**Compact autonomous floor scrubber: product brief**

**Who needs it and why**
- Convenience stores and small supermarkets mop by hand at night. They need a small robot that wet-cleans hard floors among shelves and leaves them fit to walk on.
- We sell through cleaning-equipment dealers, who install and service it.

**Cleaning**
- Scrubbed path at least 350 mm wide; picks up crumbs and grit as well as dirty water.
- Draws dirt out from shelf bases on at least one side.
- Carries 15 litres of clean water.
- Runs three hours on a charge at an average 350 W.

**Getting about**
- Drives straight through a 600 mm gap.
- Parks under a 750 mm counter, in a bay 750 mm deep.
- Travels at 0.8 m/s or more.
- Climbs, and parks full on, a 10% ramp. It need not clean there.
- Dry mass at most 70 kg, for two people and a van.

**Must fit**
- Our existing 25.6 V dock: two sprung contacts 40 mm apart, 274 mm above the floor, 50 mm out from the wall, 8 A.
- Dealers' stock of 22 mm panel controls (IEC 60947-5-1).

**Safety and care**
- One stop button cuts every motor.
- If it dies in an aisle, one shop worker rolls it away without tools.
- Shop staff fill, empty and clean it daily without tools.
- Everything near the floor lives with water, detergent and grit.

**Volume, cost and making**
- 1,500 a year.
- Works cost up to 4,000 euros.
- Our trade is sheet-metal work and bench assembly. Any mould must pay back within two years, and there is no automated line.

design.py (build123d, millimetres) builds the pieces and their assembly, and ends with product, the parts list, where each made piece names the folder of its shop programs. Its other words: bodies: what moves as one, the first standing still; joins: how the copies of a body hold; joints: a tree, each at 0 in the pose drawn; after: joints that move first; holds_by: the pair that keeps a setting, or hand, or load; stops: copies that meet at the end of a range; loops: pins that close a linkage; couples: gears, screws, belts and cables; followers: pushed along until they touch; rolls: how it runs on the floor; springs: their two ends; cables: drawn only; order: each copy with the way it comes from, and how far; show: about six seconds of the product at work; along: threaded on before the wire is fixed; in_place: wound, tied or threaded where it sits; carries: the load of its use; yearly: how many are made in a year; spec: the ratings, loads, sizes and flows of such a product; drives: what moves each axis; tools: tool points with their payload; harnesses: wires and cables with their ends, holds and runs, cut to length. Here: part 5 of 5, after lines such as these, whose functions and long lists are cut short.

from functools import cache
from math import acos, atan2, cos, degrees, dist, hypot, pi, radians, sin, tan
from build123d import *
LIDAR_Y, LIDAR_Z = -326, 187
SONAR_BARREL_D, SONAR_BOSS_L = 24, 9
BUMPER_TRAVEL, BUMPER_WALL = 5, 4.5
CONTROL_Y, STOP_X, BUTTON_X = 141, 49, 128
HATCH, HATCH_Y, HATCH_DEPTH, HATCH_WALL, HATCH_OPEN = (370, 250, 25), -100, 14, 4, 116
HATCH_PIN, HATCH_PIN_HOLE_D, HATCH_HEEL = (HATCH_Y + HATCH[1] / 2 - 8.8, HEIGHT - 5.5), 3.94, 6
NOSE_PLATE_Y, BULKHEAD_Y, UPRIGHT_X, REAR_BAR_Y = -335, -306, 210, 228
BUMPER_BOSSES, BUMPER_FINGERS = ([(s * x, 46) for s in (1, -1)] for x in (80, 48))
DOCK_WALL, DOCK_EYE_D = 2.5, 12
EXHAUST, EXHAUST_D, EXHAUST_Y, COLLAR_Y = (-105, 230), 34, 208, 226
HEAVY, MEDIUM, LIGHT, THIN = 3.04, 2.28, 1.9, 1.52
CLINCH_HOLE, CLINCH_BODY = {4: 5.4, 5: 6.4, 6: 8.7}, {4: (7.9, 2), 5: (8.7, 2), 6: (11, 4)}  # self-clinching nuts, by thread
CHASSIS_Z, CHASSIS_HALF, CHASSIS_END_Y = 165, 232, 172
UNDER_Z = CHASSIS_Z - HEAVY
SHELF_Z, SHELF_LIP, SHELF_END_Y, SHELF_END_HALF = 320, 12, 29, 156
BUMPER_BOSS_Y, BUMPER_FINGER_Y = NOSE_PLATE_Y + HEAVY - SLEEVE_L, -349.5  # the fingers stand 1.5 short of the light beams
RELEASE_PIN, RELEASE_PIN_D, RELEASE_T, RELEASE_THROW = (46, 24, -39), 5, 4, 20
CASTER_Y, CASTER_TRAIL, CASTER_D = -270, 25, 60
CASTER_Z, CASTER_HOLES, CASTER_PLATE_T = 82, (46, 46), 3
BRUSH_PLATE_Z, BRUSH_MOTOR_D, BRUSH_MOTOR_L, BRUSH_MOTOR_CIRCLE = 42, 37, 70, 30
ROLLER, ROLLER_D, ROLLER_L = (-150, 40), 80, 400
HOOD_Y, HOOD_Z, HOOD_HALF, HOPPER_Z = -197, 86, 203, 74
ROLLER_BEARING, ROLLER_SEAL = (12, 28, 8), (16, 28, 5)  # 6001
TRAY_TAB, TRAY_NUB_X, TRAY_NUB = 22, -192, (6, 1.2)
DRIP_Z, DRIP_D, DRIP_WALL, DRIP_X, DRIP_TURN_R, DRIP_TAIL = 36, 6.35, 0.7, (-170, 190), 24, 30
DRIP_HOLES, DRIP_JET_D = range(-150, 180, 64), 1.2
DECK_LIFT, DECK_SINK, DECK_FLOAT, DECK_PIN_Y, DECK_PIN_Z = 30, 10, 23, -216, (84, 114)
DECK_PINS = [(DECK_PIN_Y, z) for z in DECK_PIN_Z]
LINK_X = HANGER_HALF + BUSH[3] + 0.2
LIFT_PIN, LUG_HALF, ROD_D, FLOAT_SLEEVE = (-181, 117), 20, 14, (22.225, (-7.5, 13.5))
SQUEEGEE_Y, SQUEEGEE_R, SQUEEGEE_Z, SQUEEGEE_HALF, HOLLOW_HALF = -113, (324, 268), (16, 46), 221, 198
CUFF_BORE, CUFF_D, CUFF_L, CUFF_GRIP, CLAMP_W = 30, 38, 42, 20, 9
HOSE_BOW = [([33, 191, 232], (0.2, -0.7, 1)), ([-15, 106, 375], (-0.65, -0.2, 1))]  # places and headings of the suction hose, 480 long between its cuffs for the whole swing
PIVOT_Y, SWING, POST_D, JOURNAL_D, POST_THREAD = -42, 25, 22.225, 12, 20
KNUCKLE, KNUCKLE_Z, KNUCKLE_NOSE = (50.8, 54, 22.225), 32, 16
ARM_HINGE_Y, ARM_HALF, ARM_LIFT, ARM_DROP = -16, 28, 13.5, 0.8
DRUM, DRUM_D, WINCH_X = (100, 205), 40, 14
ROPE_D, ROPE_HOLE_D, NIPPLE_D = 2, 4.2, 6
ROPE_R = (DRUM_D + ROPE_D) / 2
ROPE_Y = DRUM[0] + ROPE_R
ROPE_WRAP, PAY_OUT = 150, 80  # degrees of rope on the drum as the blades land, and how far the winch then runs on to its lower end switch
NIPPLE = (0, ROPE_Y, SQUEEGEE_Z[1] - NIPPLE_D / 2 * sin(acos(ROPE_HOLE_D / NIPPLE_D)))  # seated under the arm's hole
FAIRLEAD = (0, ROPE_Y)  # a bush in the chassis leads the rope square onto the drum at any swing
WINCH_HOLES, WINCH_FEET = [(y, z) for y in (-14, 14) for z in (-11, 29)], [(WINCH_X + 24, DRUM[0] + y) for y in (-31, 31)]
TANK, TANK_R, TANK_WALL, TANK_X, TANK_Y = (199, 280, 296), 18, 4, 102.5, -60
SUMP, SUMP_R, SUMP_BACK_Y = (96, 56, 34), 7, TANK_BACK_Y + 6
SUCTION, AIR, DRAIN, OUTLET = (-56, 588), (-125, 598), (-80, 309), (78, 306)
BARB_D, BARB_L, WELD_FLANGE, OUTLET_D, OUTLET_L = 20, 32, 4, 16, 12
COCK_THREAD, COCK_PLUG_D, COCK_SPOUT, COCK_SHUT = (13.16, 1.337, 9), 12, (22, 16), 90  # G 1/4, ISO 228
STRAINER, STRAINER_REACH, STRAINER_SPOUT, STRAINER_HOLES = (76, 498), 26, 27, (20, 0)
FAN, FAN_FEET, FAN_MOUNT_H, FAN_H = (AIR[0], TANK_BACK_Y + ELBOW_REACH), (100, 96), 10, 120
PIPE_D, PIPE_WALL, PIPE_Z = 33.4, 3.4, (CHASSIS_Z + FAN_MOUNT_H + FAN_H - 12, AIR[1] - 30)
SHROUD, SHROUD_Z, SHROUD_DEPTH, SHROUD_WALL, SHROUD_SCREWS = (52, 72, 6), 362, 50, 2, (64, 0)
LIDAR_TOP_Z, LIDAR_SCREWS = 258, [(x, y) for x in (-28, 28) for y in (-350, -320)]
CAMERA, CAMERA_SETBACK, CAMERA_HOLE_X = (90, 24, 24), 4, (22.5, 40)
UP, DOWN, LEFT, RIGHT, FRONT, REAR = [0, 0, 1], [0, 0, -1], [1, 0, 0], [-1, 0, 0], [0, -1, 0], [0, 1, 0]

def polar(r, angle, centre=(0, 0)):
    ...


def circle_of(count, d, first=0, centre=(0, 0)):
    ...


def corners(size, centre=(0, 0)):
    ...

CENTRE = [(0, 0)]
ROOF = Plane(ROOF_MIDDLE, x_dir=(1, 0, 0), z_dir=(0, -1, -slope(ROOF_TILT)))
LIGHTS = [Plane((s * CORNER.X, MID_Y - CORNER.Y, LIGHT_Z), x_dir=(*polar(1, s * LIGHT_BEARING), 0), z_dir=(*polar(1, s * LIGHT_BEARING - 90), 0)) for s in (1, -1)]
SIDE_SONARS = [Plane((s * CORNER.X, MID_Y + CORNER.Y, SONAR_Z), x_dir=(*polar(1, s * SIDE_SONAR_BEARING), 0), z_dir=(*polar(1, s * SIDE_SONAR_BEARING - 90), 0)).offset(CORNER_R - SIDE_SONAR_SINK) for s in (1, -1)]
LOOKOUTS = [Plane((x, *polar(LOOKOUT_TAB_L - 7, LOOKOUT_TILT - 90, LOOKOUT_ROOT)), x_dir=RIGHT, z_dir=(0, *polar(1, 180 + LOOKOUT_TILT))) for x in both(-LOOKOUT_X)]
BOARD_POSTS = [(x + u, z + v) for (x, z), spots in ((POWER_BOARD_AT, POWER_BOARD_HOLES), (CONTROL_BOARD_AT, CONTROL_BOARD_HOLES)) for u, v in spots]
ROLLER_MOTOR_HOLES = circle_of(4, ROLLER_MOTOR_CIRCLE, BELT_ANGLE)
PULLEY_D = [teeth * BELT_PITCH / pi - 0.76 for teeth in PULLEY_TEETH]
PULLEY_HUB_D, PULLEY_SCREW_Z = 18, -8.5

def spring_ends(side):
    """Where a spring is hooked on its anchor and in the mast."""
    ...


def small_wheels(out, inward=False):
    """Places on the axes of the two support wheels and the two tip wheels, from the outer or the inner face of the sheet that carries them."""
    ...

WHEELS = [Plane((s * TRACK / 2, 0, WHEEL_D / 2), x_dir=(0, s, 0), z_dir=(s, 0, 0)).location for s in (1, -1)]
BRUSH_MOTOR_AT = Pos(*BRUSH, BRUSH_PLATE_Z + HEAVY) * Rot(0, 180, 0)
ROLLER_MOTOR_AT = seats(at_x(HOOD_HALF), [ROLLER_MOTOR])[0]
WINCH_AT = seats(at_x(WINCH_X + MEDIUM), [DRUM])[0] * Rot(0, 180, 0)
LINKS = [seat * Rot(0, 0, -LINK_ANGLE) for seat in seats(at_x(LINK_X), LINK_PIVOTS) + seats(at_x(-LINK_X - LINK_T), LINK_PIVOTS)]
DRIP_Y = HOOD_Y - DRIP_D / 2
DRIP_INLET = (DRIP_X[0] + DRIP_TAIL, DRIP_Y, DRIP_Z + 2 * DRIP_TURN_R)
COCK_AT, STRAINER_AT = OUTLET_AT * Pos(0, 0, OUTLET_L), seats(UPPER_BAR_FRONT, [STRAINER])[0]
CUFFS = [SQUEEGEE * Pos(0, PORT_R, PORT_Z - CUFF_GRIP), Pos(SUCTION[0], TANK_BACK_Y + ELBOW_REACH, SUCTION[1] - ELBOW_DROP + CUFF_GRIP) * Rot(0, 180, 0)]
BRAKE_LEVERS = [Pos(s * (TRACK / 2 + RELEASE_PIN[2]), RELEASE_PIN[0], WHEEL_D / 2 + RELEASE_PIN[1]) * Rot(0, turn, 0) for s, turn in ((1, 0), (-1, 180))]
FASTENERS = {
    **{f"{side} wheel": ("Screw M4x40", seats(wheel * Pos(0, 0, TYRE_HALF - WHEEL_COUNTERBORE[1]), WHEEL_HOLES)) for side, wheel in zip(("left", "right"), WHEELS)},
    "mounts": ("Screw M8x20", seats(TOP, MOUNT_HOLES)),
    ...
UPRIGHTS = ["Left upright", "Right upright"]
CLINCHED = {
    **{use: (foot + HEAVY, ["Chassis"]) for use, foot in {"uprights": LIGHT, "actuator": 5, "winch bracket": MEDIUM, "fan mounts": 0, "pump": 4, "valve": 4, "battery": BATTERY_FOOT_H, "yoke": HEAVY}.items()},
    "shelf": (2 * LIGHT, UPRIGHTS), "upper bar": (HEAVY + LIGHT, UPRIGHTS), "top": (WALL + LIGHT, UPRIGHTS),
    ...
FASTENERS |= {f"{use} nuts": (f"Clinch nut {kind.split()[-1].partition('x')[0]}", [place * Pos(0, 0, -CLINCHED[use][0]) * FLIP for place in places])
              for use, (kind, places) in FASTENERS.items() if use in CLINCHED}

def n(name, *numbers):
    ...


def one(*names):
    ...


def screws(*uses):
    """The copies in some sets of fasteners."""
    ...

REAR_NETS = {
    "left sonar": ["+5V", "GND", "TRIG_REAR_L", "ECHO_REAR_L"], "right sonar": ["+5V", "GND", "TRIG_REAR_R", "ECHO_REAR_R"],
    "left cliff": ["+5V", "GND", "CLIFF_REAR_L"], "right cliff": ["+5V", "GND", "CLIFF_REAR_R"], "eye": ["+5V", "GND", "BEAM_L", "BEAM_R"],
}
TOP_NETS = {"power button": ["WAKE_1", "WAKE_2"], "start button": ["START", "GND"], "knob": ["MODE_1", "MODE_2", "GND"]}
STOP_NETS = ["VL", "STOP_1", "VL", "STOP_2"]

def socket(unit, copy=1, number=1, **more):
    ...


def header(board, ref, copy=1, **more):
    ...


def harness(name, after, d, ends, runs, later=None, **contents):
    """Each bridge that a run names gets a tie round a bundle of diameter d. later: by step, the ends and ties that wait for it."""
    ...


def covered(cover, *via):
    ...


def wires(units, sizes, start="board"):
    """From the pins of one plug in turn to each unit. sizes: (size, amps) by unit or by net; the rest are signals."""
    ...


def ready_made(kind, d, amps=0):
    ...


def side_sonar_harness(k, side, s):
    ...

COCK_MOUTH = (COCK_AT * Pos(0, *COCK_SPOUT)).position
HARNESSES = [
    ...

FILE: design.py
    harness("Rear", "valve", 6.2, {
        "board": header("Control", "J6"), "eye": socket("Dock eye"),
        **{name: end for k, side in ((1, "left"), (2, "right")) for name, end in {f"{side} sonar": socket("Ultrasonic sensor", k + 2), f"{side} cliff": socket("Cliff sensor", k + 3)}.items()}}, [
        covered("braid", "board", 120, [58, -255, 500], "rear 1", 110, "rear 2", 85, "rear 3", 105, [-190, -285, 515], "rear 4", 135, "rear 5", 125, [-203, -205, 298], "right dock 1", 125, "right dock 2", 120, "right dock 3",
                180, [-196, 166, 280], [-162, 208, 266], "rear 6"), ["rear 6", 75, "rear 7", 130, [0, 218, 256], "rear 8", 75, "rear 9"], ["rear 7", 100, [-30, 200, 262], [-6, 198, 272], "eye"],
        ["rear 6", 160, [-140, 190, 240], [-146, 185, 205], "right sonar"], ["rear 9", 160, [150, 195, 240], [146, 185, 205], "left sonar"],
        ["rear 6", 190, [-165, 190, 230], [-200, 182, 165], "right stern", 38, "right cliff"], ["rear 9", 185, [170, 195, 230], [200, 182, 165], "left stern", 38, "left cliff"]],
        later={"lower bar": ["rear 6", "rear 7", "rear 8", "rear 9", "eye", "left stern", "right stern", "left cliff", "right cliff"], "@rear cover": ["left sonar", "right sonar"]},
        wires=wires(REAR_NETS, {})),
    side_sonar_harness(1, "left", 1),
    side_sonar_harness(2, "right", -1),
    harness("Top", "upper bar", 5.4, {
        "board": header("Control", "J3"), "relay": header("Power", "J8"), "stop": socket("Stop button"), "knob": socket("Mode knob"), "power button": socket("Push button", 1), "start button": socket("Push button", 2)}, [
        ["board", 90, [175, -262, 496], "top"], ["relay", 180, [170, -245, 410], [190, -245, 480], "top"],
        covered("braid", "top", 135, [200, -222, 605], "left high 1", 145, "left high 2", 150, [204, 25, 622], "left tail", 180, [196, 168, 560], [162, 210, 558], "control 1"), ["control 1", 85, "control 2", 71, "control 3", 107, "control 4"],
        *[[f"control {k}", 160, [x - 22, 200, 560], [x - 6, 155, 590], end] for k, x, end in ((1, BUTTON_X, "power button"), (2, STOP_X, "stop"), (4, -BUTTON_X, "start button"))],
        ["control 3", 160, [-40, 198, 562], [-47, 155, 592], "knob"]],
        wires=wires(TOP_NETS, {}) + wires({"stop": STOP_NETS}, {"stop": ("AWG22", 0.1)}, "relay")),
    harness("Screen", "shelf", 3.5, {"a": socket("Computer", 1, 3, keyed="any port serves"), "b": socket("Touchscreen")},
            [["a", 95, [-178, -222, 496], "screen", 125, [-203, -220, 605], "right high 1", 145, "right high 2", 240, [-196, 40, 628], [-150, 85, 636], "b"]], cables=ready_made("USB cable", 3.5, 0.5)),
]

# ======================================================================== Product
def made(material, finish, *names):
    """A piece's folder is its name, with its side last."""
    folders = [re_sided(name.lower().split()) for name in names]
    return {name: {"folder": folder, "material": material, "finish": finish} for name, folder in zip(names, folders)}


def re_sided(words):
    return "_".join(words[1:] + words[:1] if words[0] in ("left", "right") else words)


def bought(name, finish, grams, material=None, **more):
    return {"bought": name, "finish": finish, "grams": grams, **({"material": material} if material else {}), **more}


def threads(d, spots, span, male=False, pitch=None):
    pitch = pitch or {3: 0.5, 4: 0.7, 5: 0.8, 6: 1}[d]
    return [{"male": male, "d": d, "pitch": pitch, "from": [u, v, span[0]], "to": [u, v, span[1]]} for u, v in spots]


def set_screw_thread(d, bore, z=0):
    return [{"male": False, "d": 3, "pitch": 0.5, "from": [0, d / 2, z], "to": [0, bore / 2, z]}]


def put(names, way=None, travel=60):
    return {"put": names, "from": way, "travel": travel} if way else {"put": names}


def drive(*uses, past=None):
    """Steps that put screws in along their axes, and clips from the side; past is the way round what stands behind them."""
    steps = {}
    for use in uses:
        kind, places = FASTENERS[use]
        for name, place in zip(screws(use), places):
            way, travel = (-place.x_axis.direction, 12) if kind.startswith("Clip") else (place.z_axis.direction, float(kind.rpartition("x")[2]) + 25 * kind.startswith("Set") + 4)
            key = (use, *(round(v, 4) for v in way))
            steps.setdefault(key, {"put": [], "path": [list(way * travel), past]} if past else put([], list(key[1:]), travel))["put"].append(name)
    return list(steps.values())


def clinch_nuts():
    """Each clinch nut, with its place and the sheet that it is pressed into."""
    for use, (_, sheets) in CLINCHED.items():
        names, places = screws(f"{use} nuts"), FASTENERS[f"{use} nuts"][1]
        for k, (name, place) in enumerate(zip(names, places)):
            yield name, place, sheets[k * len(sheets) // len(names)]


def with_nuts(sheet, past, travel=6):
    """Steps that lay a sheet down and press its nuts in; past is the way round its flanges."""
    steps = {}
    for name, place, host in clinch_nuts():
        way = tuple(round(travel * v) for v in place.z_axis.direction)
        if host == sheet:
            steps.setdefault(way, {"put": [], "path": [list(way), past]})["put"].append(name)
    return [put(one(sheet)), *steps.values()]


def group(name, *steps):
    return {"group": name, "steps": list(steps)}


def wheel_steps(k, side, out, inward):
    inner, outer = (n("Wheel bearing inner", number) + n("Wheel bearing outer", number) for number in (2 * k - 1, 2 * k))
    return [
        group(f"{side} inner cover", put(n("Inner cover", k)), put(inner, out, 30), put(n("Wheel seal", k), inward, 30), put(n("Encoder ring", k), out, 30), put(n("O-ring", 2 * k - 1), out, 30)),
        group(f"{side} outer cover", put(n("Outer cover", k)), put(outer, inward, 30), put(n("O-ring", 2 * k), inward, 30)),
        group(f"{side} rim", put(n("Wheel rim", k)), put(n("Wheel rotor", k), out), put(n("Tyre", k), out)),
        group(f"{side} hub motor", put(n("Axle", k)), put(n("Wheel stator", k), out), {"put": n("Potting", k), "in_place": "poured"},
              put([f"@{side} inner cover"], inward, 80), put([f"@{side} rim"], out, 80), put([f"@{side} outer cover"], out), *drive(f"{side} wheel"), put(n("Wheel brake", k) + n("Brake disc", k) + n("Brake lever", k), inward, 80)),
        put([f"@{side} hub motor"], DOWN, 140)]


def small_wheel_steps(k):
    """A support or tip wheel is put together on its screw, and a nut holds that in the sheet."""
    out, inward = (LEFT, RIGHT) if k % 2 else (RIGHT, LEFT)
    return [group(f"small wheel {k}", put(n("Support hub", k)), put(n("Support tyre", k), out, 40), put(n("Shoulder screw", k), out, 40), put(n("Washer M6", k + 2), inward, 20)),
            put([f"@small wheel {k}"], out, 20), {"put": n("Nut M6", k + 4), "path": [[8 * v for v in inward], [0, 0, -40]]}]


def light_steps(k, side):
    out = list(LIGHTS[k - 1].z_dir)
    return group(f"{side} light", put(n("Light guide", k)), put(n("Light insert", k), out, 20), put(n("Light board", k), [-v for v in out], 20), *drive(f"{side} light"))


def hinge(name, on, at, axis, **more):
    return {"name": name, "type": "hinge", "on": on, "moves": more.pop("moves", name), "at": list(at), "axis": axis, **more}


def pairs(first, second, kind):
    return [[a, b, kind] for a, b in zip(first, second * len(first) if len(second) == 1 else second)]


WHITE, BLACK, STEEL, DARK = "#f3f3f5 paint", "#202024 paint", "stainless steel", "black plastic"
HUB_MOTOR = "frameless brushless outer-rotor motor 24 V 100 W, 4 Nm rated, 10 Nm peak, with Hall sensors and 4096-count encoder head"
WHEEL_BRAKE = "spring-applied electromagnetic holding brake 24 V 10 W, 4 Nm, IP65, for hub motors, with latching hand release and its switch"
CASTER = "stainless swivel plate castor 60 mm, 400 N, double ball race"
BRUSH_MOTOR = "geared DC motor 37 mm, 24 V 15 W, 30:1, 130 rpm, 0.45 Nm, sealed output bearing"
ROLLER_DRIVE = "brushless motor 52 mm, 24 V 120 W, 2400 rpm, 0.45 Nm, IP65, with built-in driver and Hall sensors"
ACTUATOR = "linear actuator 24 V 12 W, 300 N, 10 mm/s, stroke 40, self-locking screw, two end switches"
WINCH = "worm-geared DC motor 24 V 10 W, 600:1, 5 rpm, 2.5 Nm, self-locking, two end switches"
COCK = "angle stop cock G 1/4 to 6 mm push-in fitting, quarter turn, with wing handle"
PANEL_THREAD = threads(22, CENTRE, (0, -14), True, 1)
STANDARDS = {"Screw": "ISO7380", "Tapping screw": "TAPPING", "Set screw": "ISO4026", "Clip": "DIN6799"}

PIECES = {
    **made("PC-ABS", WHITE, "Front shell", "Left side panel", "Right side panel", "Rear cover", "Service door", "Rear panel"),
    **made("PC-ABS", BLACK, "Left pillar", "Right pillar", "Left brush door", "Right brush door", "Front skirt", "Rear strip"),
    **made("PC-ABS", "#38383c paint", "Top cover", "Hatch"),
    **made("PC-ABS", "#060608 plastic", "Band", "Dock carrier", "Belt guard"),
    **made("PC-ABS V0", "#060608 plastic", "Terminal cover"),
    **made("PC-ABS", "#f3f3f5 plastic", "Light insert"),
    **made("PC", "#c4defe plastic", "Light guide"),
    **made("PA6-GF30", "#2a2a2e plastic", "Bumper"),
    **made("PP", "#2a2a2e plastic", "Debris tray"),
    **made("acrylic", "#0c0c10 plastic", "Camera window", "Roof window"),
    **made("stainless steel 430", STEEL, "Chassis", "Upper bar", "Swing yoke"),
    **made("galvanised steel DX51D", "zinc steel", "Left upright", "Right upright", "Bulkhead", "Shelf", "Lower bar", "Winch bracket", "Hose bracket"),
    **made("stainless steel 304", STEEL, "Caster hanger", "Corner brace", "Axle beam", "Brush bracket", "Deck hood", "Tray rail", "Drive cheek", "Open cheek", "Idler plate", "Deck bridge", "Lift lug", "Drip bar", "Link",
           "Squeegee arm", "Spring mast", "Left support bracket", "Right support bracket", "Front strap", "Rear strap", "Bumper spring", "Centring spring"),
    **made("stainless steel 303", STEEL, "Axle", "Drive shaft", "Idler stub", "Link pin", "Arm pin", "Pivot post", "Brush driver"),
    **made("aluminium 6061-T6", "#1c1c20 anodised aluminium", "Wheel rim", "Outer cover", "Inner cover"),
    **made("aluminium 6061-T6", "aluminium", "Wheel mount", "Bearing housing", "Rope drum"),
    **made("aluminium 6061-T4", "black anodised aluminium", "Handle"),
    **made("aluminium A380", BLACK, "Squeegee body"),
    **made("brass C360", "nickel", "Dock contact"),
    **made("brass C360", "brass", "Bumper sleeve", "Lift pin"),
    **made("acetal (POM)", "white plastic", "Knuckle", "Support hub", "Float sleeve", "Idler cap"),
    **made("rubber NR", "black rubber", "Tyre"),
    **made("rubber NR", "#6f7690 rubber", "Support tyre", "Front blade", "Rear blade"),
    **made("rubber EPDM", "black rubber", "Tank plug", "Ramp"),
    **made("HDPE", "#c9d6e2 plastic", "Clean tank"),
    **made("HDPE", "#6d7278 plastic", "Recovery tank"),
    **made("PVC", "grey plastic", "Air pipe"),
    **made("FR4", "green plastic", "Power board", "Control board", "Light board"),
    # Fasteners and bearings are bought in stainless steel, bearings sealed, and all machine, set and hand screws with a nylon locking patch
    **{kind: {"bought": f"{standard} {kind.split()[-1]}", "finish": STEEL} for kind, _ in FASTENERS.values() for sort, standard in STANDARDS.items() if kind.startswith(sort)},
    # Clinch nuts are the hardened kind that is made for stainless sheet
    **{f"Clinch nut M{size}": {"bought": f"CLINCH M{size}", "material": "hardened stainless steel 17-4PH", "finish": STEEL} for size in CLINCH_HOLE},
    **{name: {"bought": standard} for name, standard in {
        "Magnet": "MAGNET 6x3", "Bumper washer": "ISO7089 M5", "Washer M6": "ISO7089 M6", "Drive pin": "ISO2338 4x30", "Nut M6": "ISO4032 M6",
        "O-ring": "ORING 101x1.5", "Clip 9": "DIN6799 9", "Standoff": "STANDOFF M3x12", "Wheel bearing inner": "BEARING 6003", "Wheel bearing outer": "BEARING 6003",
        "Roller bearing inner": "BEARING 6001", "Roller bearing outer": "BEARING 6001"}.items()},
    "Sealing ball": {"bought": "stainless steel ball 5", "material": "stainless steel 316", "finish": STEEL},
    "Hatch pin": bought("pin 4x10, knurled over half its length, stainless", STEEL, 1, "stainless steel 303"),
    "Wheel stator": bought(HUB_MOTOR, "copper", 950),
    "Wheel rotor": bought(HUB_MOTOR, "blackened steel", 300),
    "Wheel brake": bought(WHEEL_BRAKE, "zinc steel", 560),

    "Brake disc": bought(WHEEL_BRAKE, "blackened steel", 40),
    "Brake lever": bought(WHEEL_BRAKE, "zinc steel", 38),
    "Potting": bought("polyurethane potting resin", DARK, 1, "polyurethane"),
    "Encoder ring": bought("magnetic pole ring 40 x 50 x 1.5, 64 poles", "blackened steel", 5),
    "Wheel seal": bought("radial shaft seal 17x28x5 NBR", "black rubber", 4, "rubber NBR"),
    "Roller seal": bought("radial shaft seal 16x28x5 NBR", "black rubber", 4, "rubber NBR"),
    "Caster plate": bought(CASTER, STEEL, 130, "stainless steel 304"),
    "Caster fork": bought(CASTER, STEEL, 150, "stainless steel 304"),
    "Caster wheel": bought(CASTER, "#404046 plastic", 80),
    "Brush motor": bought(BRUSH_MOTOR, "zinc steel", 230, threads=threads(3, circle_of(6, BRUSH_MOTOR_CIRCLE), (0, -8))),
    "Brush motor shaft": bought(BRUSH_MOTOR, "steel", 6),
    "Side brush": bought("side brush 204 mm, eight nylon tufts, hexagon socket 12.7", DARK, 60, "PA6"),
    "Roller brush": bought("roller brush 80 x 400, nylon bristles on a PP core", "#3c4350 plastic", 620, "PA6"),
    "Roller motor": bought(ROLLER_DRIVE, BLACK, 750, threads=threads(4, ROLLER_MOTOR_HOLES, (0, -8))),
    "Roller motor shaft": bought(ROLLER_DRIVE, "steel", 8),
    "Motor pulley": bought("timing pulley HTD 3M, 15 teeth, flanged, with hub, bore 6", "aluminium", 8, threads=set_screw_thread(PULLEY_HUB_D, 6, PULLEY_SCREW_Z)),
    "Roller pulley": bought("timing pulley HTD 3M, 48 teeth, bore 12", "aluminium", 48, threads=set_screw_thread(PULLEY_D[1], ROLLER_BEARING[0])),
    "Belt": bought("timing belt HTD 246-3M-9", "black rubber", 7, "rubber CR"),
    "Bush": bought("flanged polymer plain bearing 8x10", "#d8c890 plastic", 0.4, "acetal (POM)"),
    "Deck actuator": bought(ACTUATOR, "aluminium", 420),
    "Actuator rod": bought(ACTUATOR, STEEL, 80),
    "Winch motor": bought(WINCH, "zinc steel", 350, threads=threads(4, WINCH_HOLES, (0, -8))),
    "Winch shaft": bought(WINCH, "steel", 14),
    "Rope nipple": bought("swaged ball nipple 6 for wire rope 2, stainless", STEEL, 0.8, "stainless steel 304"),
    "Thumb screw M4x8": bought("knurled thumb screw M4x8, stainless", STEEL, 9, "stainless steel 304", threads=threads(4, CENTRE, (0, -8), True)),
    "Thumb screw M4x10": bought("knurled thumb screw M4x10, stainless", STEEL, 9, "stainless steel 304", threads=threads(4, CENTRE, (0, -10), True)),
    "Hand knob": bought("star knob 30 with stainless stud M6x12", DARK, 14, threads=threads(6, CENTRE, (0, -12), True)),
    "Spring anchor M4x5": bought("hexagon spring anchor M4x5, 12 long, stainless", STEEL, 4, "stainless steel 303", threads=threads(4, CENTRE, (0, -5), True)),
    "Shoulder screw": bought("shoulder screw ISO 7379 8x16 M6, stainless", STEEL, 13, "stainless steel 304", threads=threads(6, CENTRE, (0, -9.5), True)),
    "Hose coupling": bought("push-in collet coupling 1/4 inch to 6 mm", "grey plastic", 4, "acetal (POM)"),
    "Suction fan": bought("brushless bypass suction fan 24 V 220 W with driver and muffler", "#55585e plastic", 1500),
    "Fan mount M5x6": bought("rubber mount 15 x 10, M5 male and female", "black rubber", 6, threads=threads(5, CENTRE, (0, -6), True) + threads(5, CENTRE, (FAN_MOUNT_H, 3))),
    "Pump": bought("diaphragm metering pump 24 V 8 W with 6 mm push-in fittings", DARK, 320),
    "Water valve": bought("solenoid valve 24 V 4 W, normally closed, with 6 mm push-in fittings", DARK, 130),
    "Outlet boss": bought("spin-weld boss G 1/4, HDPE", "white plastic", 4, "HDPE", threads=threads(COCK_THREAD[0], CENTRE, (OUTLET_L, 2), pitch=COCK_THREAD[1])),
    "Stop cock": bought(COCK, "grey plastic", 14, "acetal (POM)", threads=threads(COCK_THREAD[0], CENTRE, (0, -COCK_THREAD[2]), True, COCK_THREAD[1])),  # its thread comes coated with sealant
    "Cock plug": bought(COCK, "#2458a8 plastic", 7, "acetal (POM)"),
    "Strainer": bought("in-line strainer with screw-on bowl, 6 mm push-in fittings and two M4 inserts", "white plastic", 70, "PP", threads=threads(4, corners(STRAINER_HOLES), (0, 7))),
    "Suction elbow": bought("tank elbow 32 with beaded hose spigot", "grey plastic", 60, "PVC"),
    "Hose cuff": bought("screw-on rubber cuff for 32 mm suction hose, bore 30", "black rubber", 25, "rubber EPDM"),
    "Cuff clamp": bought("worm-drive hose clamp DIN 3017 25-40 x 9 with wing screw, stainless", STEEL, 18, "stainless steel 304"),
    "Air elbow": bought("tank elbow 32 with 1 inch pipe socket", "grey plastic", 60, "PVC"),
    "Float valve": bought("ball float shut-off in a screened cage, socket 32", "white plastic", 55, "PP"),
    "Drain barb": bought("spin-weld barb for hose of 19 bore, HDPE", "white plastic", 7, "HDPE"),
    "Drain hose": bought("drain hose 19 x 25 with wire helix, bend radius 40, 370 long, with soft cuffs and screw cap", "black rubber", 110, "rubber EPDM"),
    "Drain clamp": bought("worm-drive hose clamp DIN 3017 16-27 x 9, stainless", STEEL, 12, "stainless steel 304"),
    "Hose clip": bought("snap clip for 25 mm pipe, with M4 insert", DARK, 4, "PP", threads=threads(4, CENTRE, (0, 5.5))),
    "Exhaust boot": bought("rubber hose 32 x 40, 45 long", "black rubber", 20, "rubber EPDM"),
    "Neck gasket": bought("self-adhesive soft closed-cell foam ring 104 x 126 x 18, 10 kPa", "black rubber", 7, "foam rubber"),
    "Gutter seal": bought("self-adhesive closed-cell foam tape 3 x 3, 2 m", "black rubber", 4, "foam rubber"),
    "Main breaker": bought("hydraulic-magnetic circuit breaker switch 30 A, 65 V DC, sealed toggle, M5 terminal screws", DARK, 70, threads=threads(12, CENTRE, (0, 7), True, 1)),
    "Dock eye": bought("two-channel infrared docking sensor 5 V, sealed, barrel M12x1", "#0c0c10 plastic", 6, threads=threads(DOCK_EYE_D, CENTRE, (0, -24), True, 1)),
    "Bushing nut": bought("panel nut M12x1", "nickel", 2, threads=threads(12, CENTRE, (0, 3), pitch=1)),
    "Level sensor": bought("capacitive level probe 5 V, 280 long, neck 16", "white plastic", 30, "PP"),
    "Battery": bought("LiFePO4 battery pack 25.6 V 50 Ah with 35 A fuse at its outlet, BMS protection, thermistor and remote switch input", "#25364e plastic", 11000),
    "Wheel driver": bought("two-channel brushless servo driver 24 V, 2 x 15 A, CAN, with enable input and two brake outputs", "black anodised aluminium", 430),
    "Computer": bought("fanless navigation computer 24 V 20 W with radio, inertial sensor, CAN and a powered Ethernet port", "aluminium", 480),
    "Lidar": bought("2D lidar 25 m, 3 W, powered over Ethernet", "#1c2220 plastic", 230, threads=threads(3, [(x, y - LIDAR_Y) for x, y in LIDAR_SCREWS], (0, -8))),
    "Depth camera": bought("stereo depth camera 5 V 2 W, USB-C", DARK, 75, threads=threads(3, [(s * x, 0) for x in CAMERA_HOLE_X for s in (1, -1)], (0, 8))),
    "Ultrasonic sensor": bought("ultrasonic sensor 5 V, sealed, barrel M24x1.5, open-collector echo, loop-through socket", "#f3f3f5 plastic", 18, threads=threads(SONAR_BARREL_D, CENTRE, (0, -20), True, 1.5)),
    "Sensor nut": bought("plastic lock nut M24x1.5", DARK, 2, "PA6", threads=threads(SONAR_BARREL_D, CENTRE, (0, 5), pitch=1.5)),
    "Tank seal 16": bought("push-in tank seal for 16 mm, EPDM", "black rubber", 3, "rubber EPDM"),
    "Tank seal 32": bought("push-in tank seal for 32 mm, EPDM", "black rubber", 6, "rubber EPDM"),
    "Cliff sensor": bought("infrared distance sensor 5 V, 100 to 800 mm", DARK, 5),
    "Bumper sensor": bought("slotted light barrier 5 V", DARK, 3),
    "Stop button": bought("emergency stop button 22 mm, two separate NC contacts, 24 V 3 A", "#b01810 plastic", 45, threads=PANEL_THREAD),
    "Mode knob": bought("rotary selector switch 22 mm with detents and 49 mm knob, 24 V 1 A", "#a9a9ab plastic", 50, threads=PANEL_THREAD),
    "Push button": bought("flat push button 22 mm, IP65, 24 V 1 A", STEEL, 25, threads=PANEL_THREAD),
    "Panel nut": bought("panel nut M22x1", "nickel", 6, threads=threads(22, CENTRE, (0, 3), pitch=1)),
    "Touchscreen": bought("5 inch touchscreen 5 V 2 W, module 121 x 76, with cover glass, USB-C", "#0c0c10 plastic", 130),
    "Speaker": bought("speaker 40 mm, 8 ohm 2 W, waterproof", DARK, 30),
    "Lens glass": bought("coated glass window 14 x 2", "#2c3038 plastic", 1, "glass"),
    "Camera spacer": bought("round spacer 3.2 x 7 x 24", "aluminium", 2),
    "Grommet": bought("rubber grommet for a 28 mm hole", "black rubber", 3, "rubber EPDM"),
}

WHEEL_BODIES = {f"{side} wheel": [f"{name}-{k}" for name in ("Tyre", "Wheel rim", "Outer cover", "Inner cover", "Wheel rotor", "Encoder ring", "Wheel seal", "Brake disc")]
                + n("Wheel bearing outer", 2 * k - 1, 2 * k) + n("O-ring", 2 * k - 1, 2 * k) + screws(f"{side} wheel") for k, side in ((1, "left"), (2, "right"))}
LINK_NAMES = ["lower left link", "upper left link", "lower right link", "upper right link"]
SMALL_WHEELS = [f"{side} {kind} wheel" for kind in ("support", "tip") for side in ("left", "right")]
WINCH_RATIO = (ROPE_Y - ARM_HINGE_Y) / ROPE_R
WINCH_RANGE = [-PAY_OUT, ARM_LIFT * WINCH_RATIO]
ROPE_FEED = radians(1) * ROPE_R
CUFF_MOUTHS = [list((cuff * Pos(0, 0, CUFF_L)).position) for cuff in CUFFS]

product = {
    "name": "Compact autonomous floor scrubber",
    "yearly": 1500,
    "pieces": PIECES,
    "bodies": {
        "frame": ["Chassis-1"],
        **WHEEL_BODIES,
        "caster swivel": one("Caster fork"),
        "caster wheel": one("Caster wheel"),
        "side brush": one("Brush motor shaft", "Brush driver", "Side brush") + screws("brush driver", "side brush"),
        **{name: n("Link", k) + n("Bush", k, k + 4) for k, name in enumerate(LINK_NAMES, 1)},
        "deck": one("Deck hood", "Tray rail", "Ramp", "Drive cheek", "Open cheek", "Idler plate", "Deck bridge", "Lift lug", "Drip bar", "Sealing ball", "Hose coupling", "Bearing housing", "Roller seal", "Idler stub", "Debris tray", "Roller motor", "Belt", "Belt guard")
        + n("Roller bearing outer", 1, 2) + n("Roller bearing inner", 3) + n("Link pin", 3, 4) + screws("roller motor", "housing", "belt guard", "idler stub", "idler plate", "idler plate nuts", "deck clips"),
        "roller": one("Roller brush", "Idler cap", "Drive shaft", "Drive pin", "Roller pulley") + n("Roller bearing inner", 1, 2) + n("Roller bearing outer", 3) + screws("roller pulley"),
        "roller motor": one("Roller motor shaft", "Motor pulley") + screws("motor pulley"),
        "lift rod": one("Actuator rod"),
        "lift pin": one("Float sleeve", "Lift pin") + screws("lift clips"),
        "knuckle": one("Knuckle", "Arm pin") + screws("arm clips"),
        "squeegee": one("Squeegee arm", "Spring mast", "Squeegee body", "Front blade", "Rear blade", "Front strap", "Rear strap", "Left support bracket", "Right support bracket", "Hose cuff", "Cuff clamp")
        + n("Hand knob", 1, 2) + n("Shoulder screw", 1, 2) + n("Washer M6", 3, 4) + n("Nut M6", 5, 6) + screws("blades", "support brackets"),
        **{name: n("Support hub", k) + n("Support tyre", k) for k, name in enumerate(SMALL_WHEELS, 1)},
        "winch": one("Winch shaft", "Rope drum") + screws("drum"),
        "rope end": one("Rope nipple"),
        "bumper": one("Bumper") + n("Bumper sleeve", 1, 2) + n("Bumper washer", 1, 2) + screws("bumper"),
        "hatch": one("Hatch") + n("Hatch pin", 1, 2),
        "left brake release": n("Brake lever", 1),
        "right brake release": n("Brake lever", 2),
        "stop cock": one("Cock plug"),
    },
    "joins": [
        # TIG stitch welds on the cheeks, the rail, the lug's legs and the drip bar, a tight seam round its ball, spot welds on bridge and lug; the welded deck is then pickled and passivated
        *pairs(one("Drive cheek", "Open cheek", "Tray rail", "Drip bar", "Deck bridge", "Lift lug"), one("Deck hood"), "weld"),
        *pairs(one("Lift lug", "Tray rail", "Spring mast"), one("Deck bridge", "Drive cheek", "Squeegee arm"), "weld"),
        ["Ramp-1", "Deck hood-1", "glue"],
        ["Debris tray-1", "Tray rail-1", "rests"],
        *pairs(n("Potting", 1, 2), n("Axle", 1, 2), "glue"),
        *pairs(n("Tyre", 1, 2) + n("Wheel rotor", 1, 2), n("Wheel rim", 1, 2, 1, 2), "glue"),
        *pairs(n("Encoder ring", 1, 2), n("Inner cover", 1, 2), "glue"),
        *pairs(n("Wheel seal", 1, 2) + n("Wheel bearing outer", 1, 3), n("Inner cover", 1, 2, 1, 2), "press"),
        *pairs(n("Wheel bearing outer", 2, 4), n("Outer cover", 1, 2), "press"),
        *pairs(n("Wheel stator", 1, 2), n("Axle", 1, 2), "press"),
        *pairs(n("Roller bearing outer", 1, 2) + one("Roller seal"), one("Bearing housing"), "press"),
        ["Drive pin-1", "Drive shaft-1", "press"],
        ["Roller bearing inner-3", "Idler stub-1", "press"],
        ["Roller bearing outer-3", "Idler cap-1", "press"],
        ["Sealing ball-1", "Drip bar-1", "weld"],
        ["Hose coupling-1", "Drip bar-1", "press"],  # pushed on: a toothed collet holds it and an O-ring seals it
        *[[name, f"{sheet}-1", "press"] for name, _, sheet in clinch_nuts()],
        *pairs(n("Bush", *range(1, 10)), n("Link", 1, 2, 3, 4) * 2 + one("Chassis"), "press"),
        *pairs(n("Axle beam", 1, 1), n("Axle", 1, 2), "clamp"),
        ["Arm pin-1", "Knuckle-1", "press"],
        *pairs(n("Support tyre", 1, 2, 3, 4), n("Support hub", 1, 2, 3, 4), "press"),
        *pairs(n("Hatch pin", 1, 2), one("Hatch"), "press"),
        *pairs(n("Standoff", *range(1, len(BOARD_POSTS) + 1)), one("Bulkhead"), "press"),
        *pairs(n("Grommet", 1, 2, 3, 4, 5), one("Chassis"), "snap"),
        *pairs(n("Magnet", *range(1, 13)), one("Left brush door") * 4 + one("Right brush door") * 4 + one("Service door") * 4, "glue"),
        *pairs(n("Magnet", *range(1, 13)), one("Chassis") * 8 + one("Lower bar") * 2 + one("Upper bar") * 2, "magnet"),
        *pairs(n("Neck gasket", 1, 2) + one("Gutter seal"), one("Top cover", "Top cover", "Band"), "glue"),
        ["Exhaust boot-1", "Suction fan-1", "press"],
        *pairs(one("Camera window", "Roof window") + n("Light guide", 1, 2), one("Front shell"), "glue"),
        *pairs(n("Light insert", 1, 2), n("Light guide", 1, 2), "glue"),
        *pairs(n("Lens glass", 1, 2, 3), one("Camera window"), "glue"),
        ["Touchscreen-1", "Top cover-1", "glue"],
        *pairs(one("Clean tank", "Recovery tank"), one("Shelf"), "rests"),
        # Both outlets under the water are spin-welded to their tanks
        *pairs(one("Outlet boss", "Drain barb"), one("Clean tank", "Recovery tank"), "weld"),
        *pairs(one("Drain hose") + n("Hose cuff", 1, 2), one("Drain barb", "Squeegee body", "Suction elbow"), "press"),
        *pairs(one("Drain clamp") + n("Cuff clamp", 1, 2), one("Drain hose") + n("Hose cuff", 1, 2), "clamp"),
        # Seals and plugs are squeezed into their holes, and also catch behind the wall by a barb
        *pairs(one("Tank seal 16", "Tank plug"), one("Clean tank"), "press"),
        *pairs(n("Tank seal 32", 1, 2) + ["Tank seal 16-2", "Tank plug-2"], one("Recovery tank"), "press"),
        *pairs(n("Level sensor", 1, 2) + one("Suction elbow", "Air elbow"), n("Tank seal 16", 1, 2) + n("Tank seal 32", 1, 2), "press"),
        ["Float valve-1", "Air elbow-1", "snap"],
        ["Air pipe-1", "Air elbow-1", "glue"],
    ],
    "joints": [
        hinge("left wheel", "frame", WHEELS[0].position, LEFT),
        hinge("right wheel", "frame", WHEELS[1].position, LEFT),
        hinge("caster swivel", "frame", (0, CASTER_Y, CASTER_Z - 12), UP),
        hinge("caster wheel", "caster swivel", (0, CASTER_Y + CASTER_TRAIL, CASTER_D / 2), LEFT),
        hinge("side brush", "frame", BRUSH_MOTOR_AT.position, UP),
        # At 0 the bristles of a new roller touch the floor. At work the rod is run right down, and the deck floats from 10 below that to 13 above
        {"name": "deck lift", "type": "slide", "on": "frame", "moves": "lift rod", "at": [0, LIFT_PIN[0], CHASSIS_Z + 15], "axis": UP, "range": [-DECK_SINK, DECK_LIFT], "after": {"deck float": 0}},
        {"name": "deck float", "type": "slide", "on": "lift rod", "moves": "lift pin", "at": [0, *LIFT_PIN], "axis": UP, "range": [0, DECK_FLOAT], "after": {"deck lift": -DECK_SINK}, "holds_by": "load"},
        *[hinge(name, "frame", link.position, LEFT) for name, link in zip(LINK_NAMES, LINKS)],
        hinge("deck", LINK_NAMES[0], (LINK_X, *DECK_PINS[0]), LEFT),
        hinge("roller", "deck", (HOOD_HALF, *ROLLER), LEFT),
        hinge("roller motor", "deck", ROLLER_MOTOR_AT.position, LEFT),
        hinge("squeegee swing", "frame", (0, PIVOT_Y, KNUCKLE_Z), UP, moves="knuckle", range=[-SWING, SWING], after={"winch": -PAY_OUT}),
        # At 0 the blades touch the floor; below it they fold back until the support wheels land
        hinge("squeegee lift", "knuckle", (0, ARM_HINGE_Y, KNUCKLE_Z), LEFT, moves="squeegee", range=[-ARM_DROP, ARM_LIFT]),
        # At work the winch is run right down: the arm stays on its support wheels, and the rope is slack over the whole swing
        hinge("winch", "frame", WINCH_AT.position, LEFT, range=WINCH_RANGE),
        {"name": "rope end", "type": "cord", "on": "frame", "moves": "rope end", "at": [*FAIRLEAD, UNDER_Z], "axis": DOWN, "range": [-ROPE_FEED * end for end in WINCH_RANGE[::-1]]},
        *[hinge(name, on, place.position, LEFT) for name, on, place in zip(SMALL_WHEELS, ["squeegee"] * 2 + ["frame"] * 2, small_wheels(10))],
        # Touched at a corner, it also rocks by up to 2 degrees on its loose sleeves
        {"name": "bumper", "type": "slide", "on": "frame", "moves": "bumper", "at": [BUMPER_BOSSES[0][0], NOSE_PLATE_Y, BUMPER_BOSSES[0][1]], "axis": REAR, "range": [0, BUMPER_TRAVEL]},
        hinge("hatch", "frame", (0, *HATCH_PIN), RIGHT, range=[0, HATCH_OPEN], holds_by="hand", lifts_off=True),
        *[hinge(f"{side} brake release", "frame", BRAKE_LEVERS[k - 1].position, axis, range=[0, RELEASE_THROW], holds_by=[f"Brake lever-{k}", f"Wheel brake-{k}"]) for k, side, axis in ((1, "left", DOWN), (2, "right", UP))],
        hinge("stop cock", "frame", (COCK_AT * Pos(0, 0, COCK_SPOUT[1])).position, REAR, range=[0, COCK_SHUT], holds_by=one("Cock plug", "Stop cock")),
    ],
    "stops": [
        *[{"joint": "deck float", "at": end, "between": ["Lift pin-1", "Actuator rod-1"]} for end in (0, DECK_FLOAT)],
        {"joint": "squeegee swing", "at": -SWING, "between": ["Squeegee arm-1", "Swing yoke-1"]},
        {"joint": "squeegee swing", "at": SWING, "between": ["Squeegee arm-1", "Swing yoke-1"]},
        {"joint": "bumper", "at": 0, "between": ["Bumper washer-1", "Chassis-1"]},
        {"joint": "bumper", "at": BUMPER_TRAVEL, "between": ["Bumper sleeve-1", "Chassis-1"]},
        {"joint": "hatch", "at": 0, "between": ["Hatch-1", "Top cover-1"]},
        {"joint": "hatch", "at": HATCH_OPEN, "between": ["Hatch-1", "Top cover-1"]},
    ],
    "loops": [
        *[{"between": [name, "deck"], "at": [link.position.X, *DECK_PINS[k % 2]], "axis": LEFT} for k, (name, link) in enumerate(zip(LINK_NAMES, LINKS)) if k],
        {"between": ["deck", "lift pin"], "type": "slot", "at": [LUG_HALF - LIGHT / 2, *LIFT_PIN], "axis": LEFT, "along": REAR},
    ],
    "couples": [
        {"follows": "roller motor", "drive": "roller", "between": ["Motor pulley-1", "Roller pulley-1"], "belt": "Belt-1"},
        {"follows": "rope end", "drive": "winch", "ratio": -ROPE_FEED, "drum": "Rope drum-1"},
    ],
    "followers": [{"joint": "squeegee lift", "between": ["Squeegee arm-1", "Rope nipple-1"], "toward": -1}],
    "springs": [
        *[{"copy": f"Bumper spring-{k}", "from": ["frame", [x, NOSE_PLATE_Y, z]], "to": ["bumper", [x, BUMPER_BOSS_Y, z]]} for k, (x, z) in enumerate(BUMPER_BOSSES, 1)],
        *[{"copy": f"Centring spring-{k}", "from": ["frame", list(foot)], "to": ["squeegee", list(head)]} for k, (foot, head) in enumerate(map(spring_ends, (1, -1)), 1)],
    ],
    "rolls": {"along": FRONT, "wheels": [["left wheel", "Tyre-1"], ["right wheel", "Tyre-2"], ["caster wheel", "Caster wheel-1"], ["left support wheel", "Support tyre-1"], ["right support wheel", "Support tyre-2"]]},
    "drives": [
        *[{"joint": f"{side} wheel", "by": [f"Wheel stator-{k}", f"Wheel rotor-{k}"], "rated": 4, "peak": 10, "speed": 820, "brake": True} for k, side in ((1, "left"), (2, "right"))],
        {"joint": "side brush", "by": one("Brush motor", "Brush motor shaft"), "rated": 0.45, "peak": 1.2, "speed": 780},
        {"joint": "roller", "by": one("Roller motor", "Roller motor shaft"), "rated": 1.35, "peak": 3, "speed": 4500},
        {"joint": "deck lift", "by": one("Deck actuator", "Actuator rod"), "rated": 300, "peak": 400, "speed": 10, "brake": True},
        {"joint": "winch", "by": one("Winch motor", "Winch shaft"), "rated": 2.5, "peak": 4, "speed": 30, "brake": True},
    ],
    "tools": [{"on": "Shelf-1", "at": [0, TANK_Y, SHELF_Z + TANK[2] / 2], "payload_kg": 15}],
    "carries": [{"on": ["Shelf-1"], "newtons": 150}],
    # Rails: battery 25.6 V 50 Ah, through its own 35 A fuse and the 30 A main breaker behind the service door, harness Main. VM, 25.6 V 25 A, lies behind two DC relays in series, each with its coil on its own
    # contact of the stop button. The first precharges VM through 22 ohm, the second then bridges the resistor, and the rise and fall of VM prove both at each start.
    # VA, 25.6 V 4 A, is fused off VM for the small motors. VL, 25.6 V 4 A, lies ahead of the relays, and a converter makes 5 V 2 A of it.
    # Hub motors, Hall sensors, encoders and brakes: wheel driver (VM, 15 A fuse, CAN), harnesses Left wheel and Right wheel. The stop button also takes away its enable, and the brakes fall on.
    # With both hand levers pulled out the robot is pushed without power; each lever opens its coil's circuit, and the driver does not start on an open coil.
    # Roller motor (7.5 A fuse) and suction fan (15 A fuse, two pins a pole): built-in drivers on VM, harnesses Roller and Right side.
    # Deck actuator, winch, pump and side brush: current-limited bridges of the power board; the side brush has a shunt that the control board reads, and a resettable fuse.
    # Valve: a low-side switch behind a 0.4 A fuse. Harnesses Actuator, Left side and Right side.
    # Ultrasonic, cliff and bumper sensors, dock eye and ring lights: control board (5 V), harnesses Nose and Rear; each side sonar shares the line of the rear one. Level probes: harness Level.
    # Stop button, knob and buttons: harness Top; the power button works the battery's own switch. Lidar, cameras, screen and speaker: computer (VL), each by its own cable.
    # Dock contacts: 8 A through a fuse and two diodes to the battery, harness Main.
    "cables": [
        # Suction hose of 32 bore, screwed into a clamped cuff at each end, and the squeegee's wire rope, with a swaged nipple at each end
        {"d": 36, "finish": "black rubber", "through": [["squeegee", CUFF_MOUTHS[0], UP], *[["frame", at, list(Vector(way).normalized())] for at, way in HOSE_BOW], ["frame", CUFF_MOUTHS[1], UP]]},
        {"d": ROPE_D, "finish": STEEL, "through": [
            ["rope end", list(NIPPLE), UP], ["squeegee", [0, ROPE_Y, SQUEEGEE_Z[1] + MEDIUM], UP], ["frame", [*FAIRLEAD, UNDER_Z], UP],
            *[[body, [0, *polar(ROPE_R, angle, DRUM)], [0, *polar(1, angle + 90)]] for body, angle in (("frame", 0), ("frame", 60), ("winch", ROPE_WRAP))]]},
    ],
    "harnesses": HARNESSES,
    "order": [
        *with_nuts("Chassis", [0, 400, 0]),
        put(n("Grommet", 1, 2, 3, 4, 5), UP, 20), put(n("Bush", 9), DOWN, 20),
        group("yoke", put(one("Swing yoke")), *small_wheel_steps(3), *small_wheel_steps(4), *drive("anchors")),
        put(n("Wheel mount", 1, 2) + one("Pivot post"), DOWN, 150), put(["@yoke"], DOWN, 150), *drive("mounts", "post", "yoke"),
        *wheel_steps(1, "left", LEFT, RIGHT), *wheel_steps(2, "right", RIGHT, LEFT),
        put(one("Axle beam"), DOWN, 80), *drive("clamps"),
        put(n("Cliff sensor", 1, 2, 3, 4, 5), DOWN, 150), put(n("Bumper sensor", 1, 2), FRONT), put(one("Speaker"), UP), *drive("cliff sensors", "bumper switches", "speaker"),
        group("side brush", *with_nuts("Brush bracket", [40, 0, 0]), {"put": one("Brush motor", "Brush motor shaft"), "path": [[0, 0, 20], [-80, 0, 0]]}, *drive("brush motor"),
              put(one("Brush driver"), DOWN, 30), *drive("brush driver")),
        put(["@side brush"], DOWN, 170), *drive("brush bracket"),
        group("caster", *with_nuts("Caster hanger", [0, 90, 0]), put(one("Caster plate", "Caster fork", "Caster wheel"), DOWN), *drive("caster"), put(n("Link pin", 1, 2), LEFT, 170)),
        put(["@caster"], DOWN, 170), *drive("hanger"),
        put(n("Corner brace", 1, 2), DOWN, 80), *drive("braces"),
        put(one("Front skirt"), FRONT, 180), *drive("front skirt"),
        group("bumper", put(one("Bumper")), put(n("Bumper sleeve", 1, 2), REAR, 150), put(n("Bumper spring", 1, 2), REAR, 150)),
        put(["@bumper"], FRONT, 160), put(n("Bumper washer", 1, 2), REAR, 20), *drive("bumper"),
        *[step for name in UPRIGHTS for step in (group(name.lower(), *with_nuts(name, [0, 350, 0])), put([f"@{name.lower()}"], UP))], *drive("uprights"),
        group("bulkhead", *with_nuts("Bulkhead", [0, 0, -300], 60), put(n("Standoff", *range(1, len(BOARD_POSTS) + 1)), FRONT, 30),
              put(one("Lidar"), DOWN), *drive("lidar"), put(n("Depth camera", 2), list(ROOF.z_dir)), *drive("floor camera"),
              put(n("Cliff sensor", 6, 7), list(LOOKOUTS[0].z_dir)), *drive("lookouts"),
              put(n("Camera spacer", 1, 2), FRONT), put(n("Depth camera", 1), FRONT), *drive("forward camera"),
              put(one("Power board", "Control board", "Wheel driver", "Computer"), REAR, 140), *drive("boards", "cases")),
        put(["@bulkhead"], FRONT, 200), *drive("bulkhead"),
        light_steps(1, "left"), light_steps(2, "right"),
        group("nose", put(one("Front shell")), put(one("Camera window", "Roof window") + n("Ultrasonic sensor", 1, 2), FRONT), put(n("Lens glass", 1, 2, 3), FRONT), put(n("Sensor nut", 1, 2), REAR, 180),
              *[put([f"@{side} light"], list(-light.z_dir), 80) for side, light in zip(("left", "right"), LIGHTS)]),
        put(["@nose"], FRONT, 200), *drive("chin", past=[0, 8, -170]), *drive("front shell", past=[0, 600, 0]),
        group("open cheek", *with_nuts("Open cheek", [0, 0, 40])),
        group("deck frame", put(one("Deck hood")), put(one("Tray rail"), DOWN), put(one("Deck bridge", "Drip bar"), FRONT), put(one("Lift lug"), UP, 80), put(one("Sealing ball"), LEFT, 30),
              put(one("Drive cheek"), LEFT), put(["@open cheek"], RIGHT)),
        group("bearing housing", put(one("Bearing housing")), put(["Roller bearing inner-1", "Roller bearing outer-1"], RIGHT, 30), put(["Roller bearing inner-2", "Roller bearing outer-2"], LEFT, 30),
              put(one("Roller seal"), RIGHT, 30), put(one("Drive shaft"), RIGHT), put(one("Drive pin"), UP, 40)),
        group("idler", put(one("Idler plate")), put(one("Idler stub"), LEFT, 30), *drive("idler stub"), put(["Roller bearing inner-3", "Roller bearing outer-3"], LEFT, 30), put(one("Idler cap"), LEFT, 30)),
        group("deck", put(["@deck frame"]), put(one("Hose coupling"), LEFT, 30), put(one("Ramp"), DOWN, 30),
              put(["@bearing housing"], LEFT), *drive("housing"), put(one("Roller motor", "Roller motor shaft"), RIGHT, 40), *drive("roller motor"),
              put(one("Motor pulley", "Roller pulley"), LEFT, 30), *drive("motor pulley", "roller pulley"),
              {"put": one("Belt"), "in_place": "wound"},  # an endless belt: laid over both pulleys, and tensioned by sliding the motor
              put(one("Belt guard"), LEFT, 30), *drive("belt guard"),
              put(one("Roller brush"), RIGHT, 430), put(["@idler"], RIGHT), *drive("idler plate")),
        put(["@deck"], DOWN, 170), {"put": n("Link pin", 3, 4), "path": [[145, 0, 0], [0, 0, -170]]},
        *[step for k, way in enumerate((LEFT, LEFT, RIGHT, RIGHT), 1) for step in (group(f"link {k}", put(n("Link", k)), put(n("Bush", k, k + 4), [-v for v in way], 15)), {"put": [f"@link {k}"], "path": [[15 * v for v in way], [0, 0, -170]]})],
        *drive("pivot clips", "deck clips"),
        put(one("Float sleeve"), REAR, 40), put(one("Deck actuator", "Actuator rod"), UP, 90), *drive("actuator"), put(one("Lift pin"), RIGHT), *drive("lift clips"),
        group("welded arm", put(one("Squeegee arm")), put(one("Spring mast"), UP)),
        group("arm", put(one("Knuckle")), put(["@welded arm"], REAR), put(one("Arm pin"), LEFT, 80), *drive("arm clips")),
        put(["@arm"], DOWN, 120), put(one("Clip 9"), RIGHT, 20), put(n("Centring spring", 1, 2), REAR, 30),
        group("winch", put(one("Winch bracket")), put(one("Winch motor", "Winch shaft"), LEFT), *drive("winch"), put(one("Rope drum"), RIGHT, 30), *drive("drum")),
        put(["@winch"], UP), *drive("winch bracket"),
        put(one("Rope nipple"), DOWN, 40),  # swaged on once the rope is threaded down through bush and arm
        *drive("fan mounts"), put(one("Suction fan", "Pump", "Water valve"), UP), *drive("fan", "pump", "valve"), put(one("Exhaust boot"), REAR),
        put(one("Left pillar"), LEFT), put(one("Right pillar"), RIGHT), *drive("pillars", past=[0, 450, 450]),
        put(one("Left side panel"), LEFT), put(one("Right side panel"), RIGHT), *drive("side panels"),
        {"put": one("Battery"), "path": [[0, 0, 170], [0, 400, 0]]}, *drive("battery"),
        put(one("Shelf"), REAR, 420), *drive("shelf", past=[0, 450, 0]),
        group("clean tank", put(one("Clean tank")), put(one("Outlet boss"), REAR, 20), put(one("Stop cock", "Cock plug"), REAR, 30), put(n("Tank seal 16", 1), UP, 20), put(one("Level sensor"), UP, 300)),
        *[group(f"cuff {k}", put(n("Hose cuff", k)), put(n("Cuff clamp", k), way, 20)) for k, way in ((1, DOWN), (2, UP))],
        group("recovery tank", put(one("Recovery tank")), put(one("Drain barb") + n("Tank seal 32", 1, 2), REAR, 20), put(n("Tank seal 16", 2), UP, 20),
              put(one("Suction elbow", "Air elbow"), REAR, 40), put(one("Air pipe"), DOWN, 30), put(["@cuff 2"], DOWN, 30), put(n("Level sensor", 2), UP, 300),
              {"put": one("Float valve"), "path": [[0, -101, 0], [22.5, 0, 0], [0, 0, 150]]}),
        *[{"put": [name], "path": [[0, 0, SHELF_LIP + 0.3], [0, 450, 0]]} for name in ("@clean tank", "@recovery tank")],
        put(n("Tank plug", 1, 2), UP, 30),
        group("hose bracket", put(one("Hose bracket")), put(one("Hose clip"), REAR, 30), *drive("hose clip")), put(["@hose bracket"], REAR, 100), *drive("hose bracket"),
        group("drain hose", put(one("Drain hose")), put(one("Drain clamp"), FRONT, 30)), put(["@drain hose"], REAR, 100),
        group("dock", *with_nuts("Lower bar", [0, 0, 50]), put(one("Dock carrier"), REAR, 30), *drive("dock carrier"), put(n("Dock contact", 1, 2), REAR, 45),
              put(n("Washer M6", 1, 2), FRONT, 30), put(n("Nut M6", 1, 2), FRONT, 30), put(n("Nut M6", 3, 4), FRONT, 30), put(one("Dock eye"), REAR, 30), put(n("Bushing nut", 1), FRONT, 140),
              put(one("Main breaker"), FRONT, 140), put(n("Bushing nut", 2), REAR, 30)),
        put(["@dock"], REAR, 150), *drive("lower bar"),
        {"put": one("Terminal cover"), "path": [[0, -SHROUD_DEPTH, 0], [0, 0, 90], [0, 150, 0]]}, *drive("terminal cover"),
        group("tail", *with_nuts("Upper bar", [0, 0, -40]), put(one("Strainer"), FRONT, 140), *drive("strainer"),
              put(one("Rear strip", "Rear panel"), REAR, 100), *drive("rear panels"), put(one("Handle"), REAR, 40), *drive("handle")),
        put(["@tail"], REAR, 150), *drive("upper bar", past=[0, 0, 200]),
        group("cap", put(one("Top cover")), put(one("Touchscreen", "Stop button", "Mode knob") + n("Push button", 1, 2), UP), put(n("Panel nut", 1, 2, 3, 4) + n("Neck gasket", 1, 2), DOWN),
              put(one("Band"), DOWN), *drive("band"), {"put": one("Gutter seal"), "in_place": "wound"}),
        put(["@cap"], UP, 130), *drive("top"),

        group("rear cover", put(one("Rear cover")), put(n("Ultrasonic sensor", 3, 4), REAR), put(n("Sensor nut", 3, 4), FRONT, 220),
              *[step for k, seat in enumerate(SIDE_SONARS, 5) for step in (put(n("Ultrasonic sensor", k), list(seat.z_dir)), put(n("Sensor nut", k), list(-seat.z_dir)))]),
        put(["@rear cover"], REAR, 230), *drive("rear cover, low", "rear cover, high"),
        *[group(f"{side} support", put(one(f"{side.title()} support bracket")), *small_wheel_steps(k)) for k, side in ((1, "left"), (2, "right"))],
        group("squeegee", put(one("Squeegee body")), put(one("Front blade"), FRONT, 120), put(one("Front strap"), FRONT, 120), put(one("Rear blade"), REAR, 120), put(one("Rear strap"), REAR, 120), *drive("blades"),
              put(["@left support"], UP), put(["@right support"], UP), *drive("support brackets"), put(["@cuff 1"], UP, 30)),
        put(one("Side brush"), DOWN, 40), *drive("side brush"),
        group("hatch", put(one("Hatch")), put(n("Hatch pin", 1), LEFT, 15), put(n("Hatch pin", 2), RIGHT, 15)), put(["@hatch"], UP),
        put(["@squeegee"], REAR, 200), put(n("Hand knob", 1, 2), UP, 16),
        {"put": one("Debris tray"), "path": [[0, 0, TRAY_NUB[1] + 0.2], [-460, 0, 0]]},
        *[step for door, way, first in (("Left brush door", LEFT, 1), ("Right brush door", RIGHT, 5), ("Service door", REAR, 9)) for step in
          (group(door.lower(), put(one(door)), put(n("Magnet", *range(first, first + 4)), [-v for v in way], 15)), put([f"@{door.lower()}"], way))],
    ],
    "show": [
        {"light": True, "seconds": 0.3},
        {"move": {"deck lift": DECK_LIFT, "deck float": 0, "winch": ARM_LIFT * WINCH_RATIO, "hatch": 90}, "seconds": 1},
        {"move": {"deck lift": 0, "winch": 0, "hatch": 0}, "seconds": 1},
        {"move": {"deck lift": -DECK_SINK, "deck float": DECK_SINK, "winch": -PAY_OUT, "squeegee lift": 0}, "seconds": 0.8},
        {"move": {"roll": 300, "side brush": 720, "roller": -1440, "squeegee swing": 15, "squeegee lift": 0}, "seconds": 1.3, "steady": True},
        {"move": {"roll": 600, "side brush": 1440, "roller": -2880, "squeegee swing": -15, "squeegee lift": 0}, "seconds": 1.3, "steady": True},
        {"move": {"roll": 900, "side brush": 2160, "roller": -4320, "squeegee swing": 0, "squeegee lift": 0}, "seconds": 1.3, "steady": True},
    ],
    "spec": {"grams": 60000, "volts": 25.6, "watts": 350, "run_hours": 3, "flows": [
        {"of": "water", "bar": 1, "in": [DRIP_INLET[0] + 12, *DRIP_INLET[1:]], "out": [DRIP_HOLES[-1], DRIP_Y + 2, DRIP_Z], "bore": DRIP_JET_D},
        {"of": "water", "in": [OUTLET[0], SUMP_BACK_Y, OUTLET[1]], "out": list(COCK_MOUTH + Vector(DOWN) * 2), "open": {"stop cock": 0}, "shut": {"stop cock": COCK_SHUT}, "bore": 3},
        {"of": "air", "in": [SUCTION[0], FAN[1], SUCTION[1] - 45], "out": [*FAN, PIPE_Z[0] - 10], "bore": 20},
        {"of": "air", "in": [*FAN, PIPE_Z[0] - 10], "out": [EXHAUST[0], COLLAR_Y + 10, EXHAUST[1]], "bore": 20}]},
}
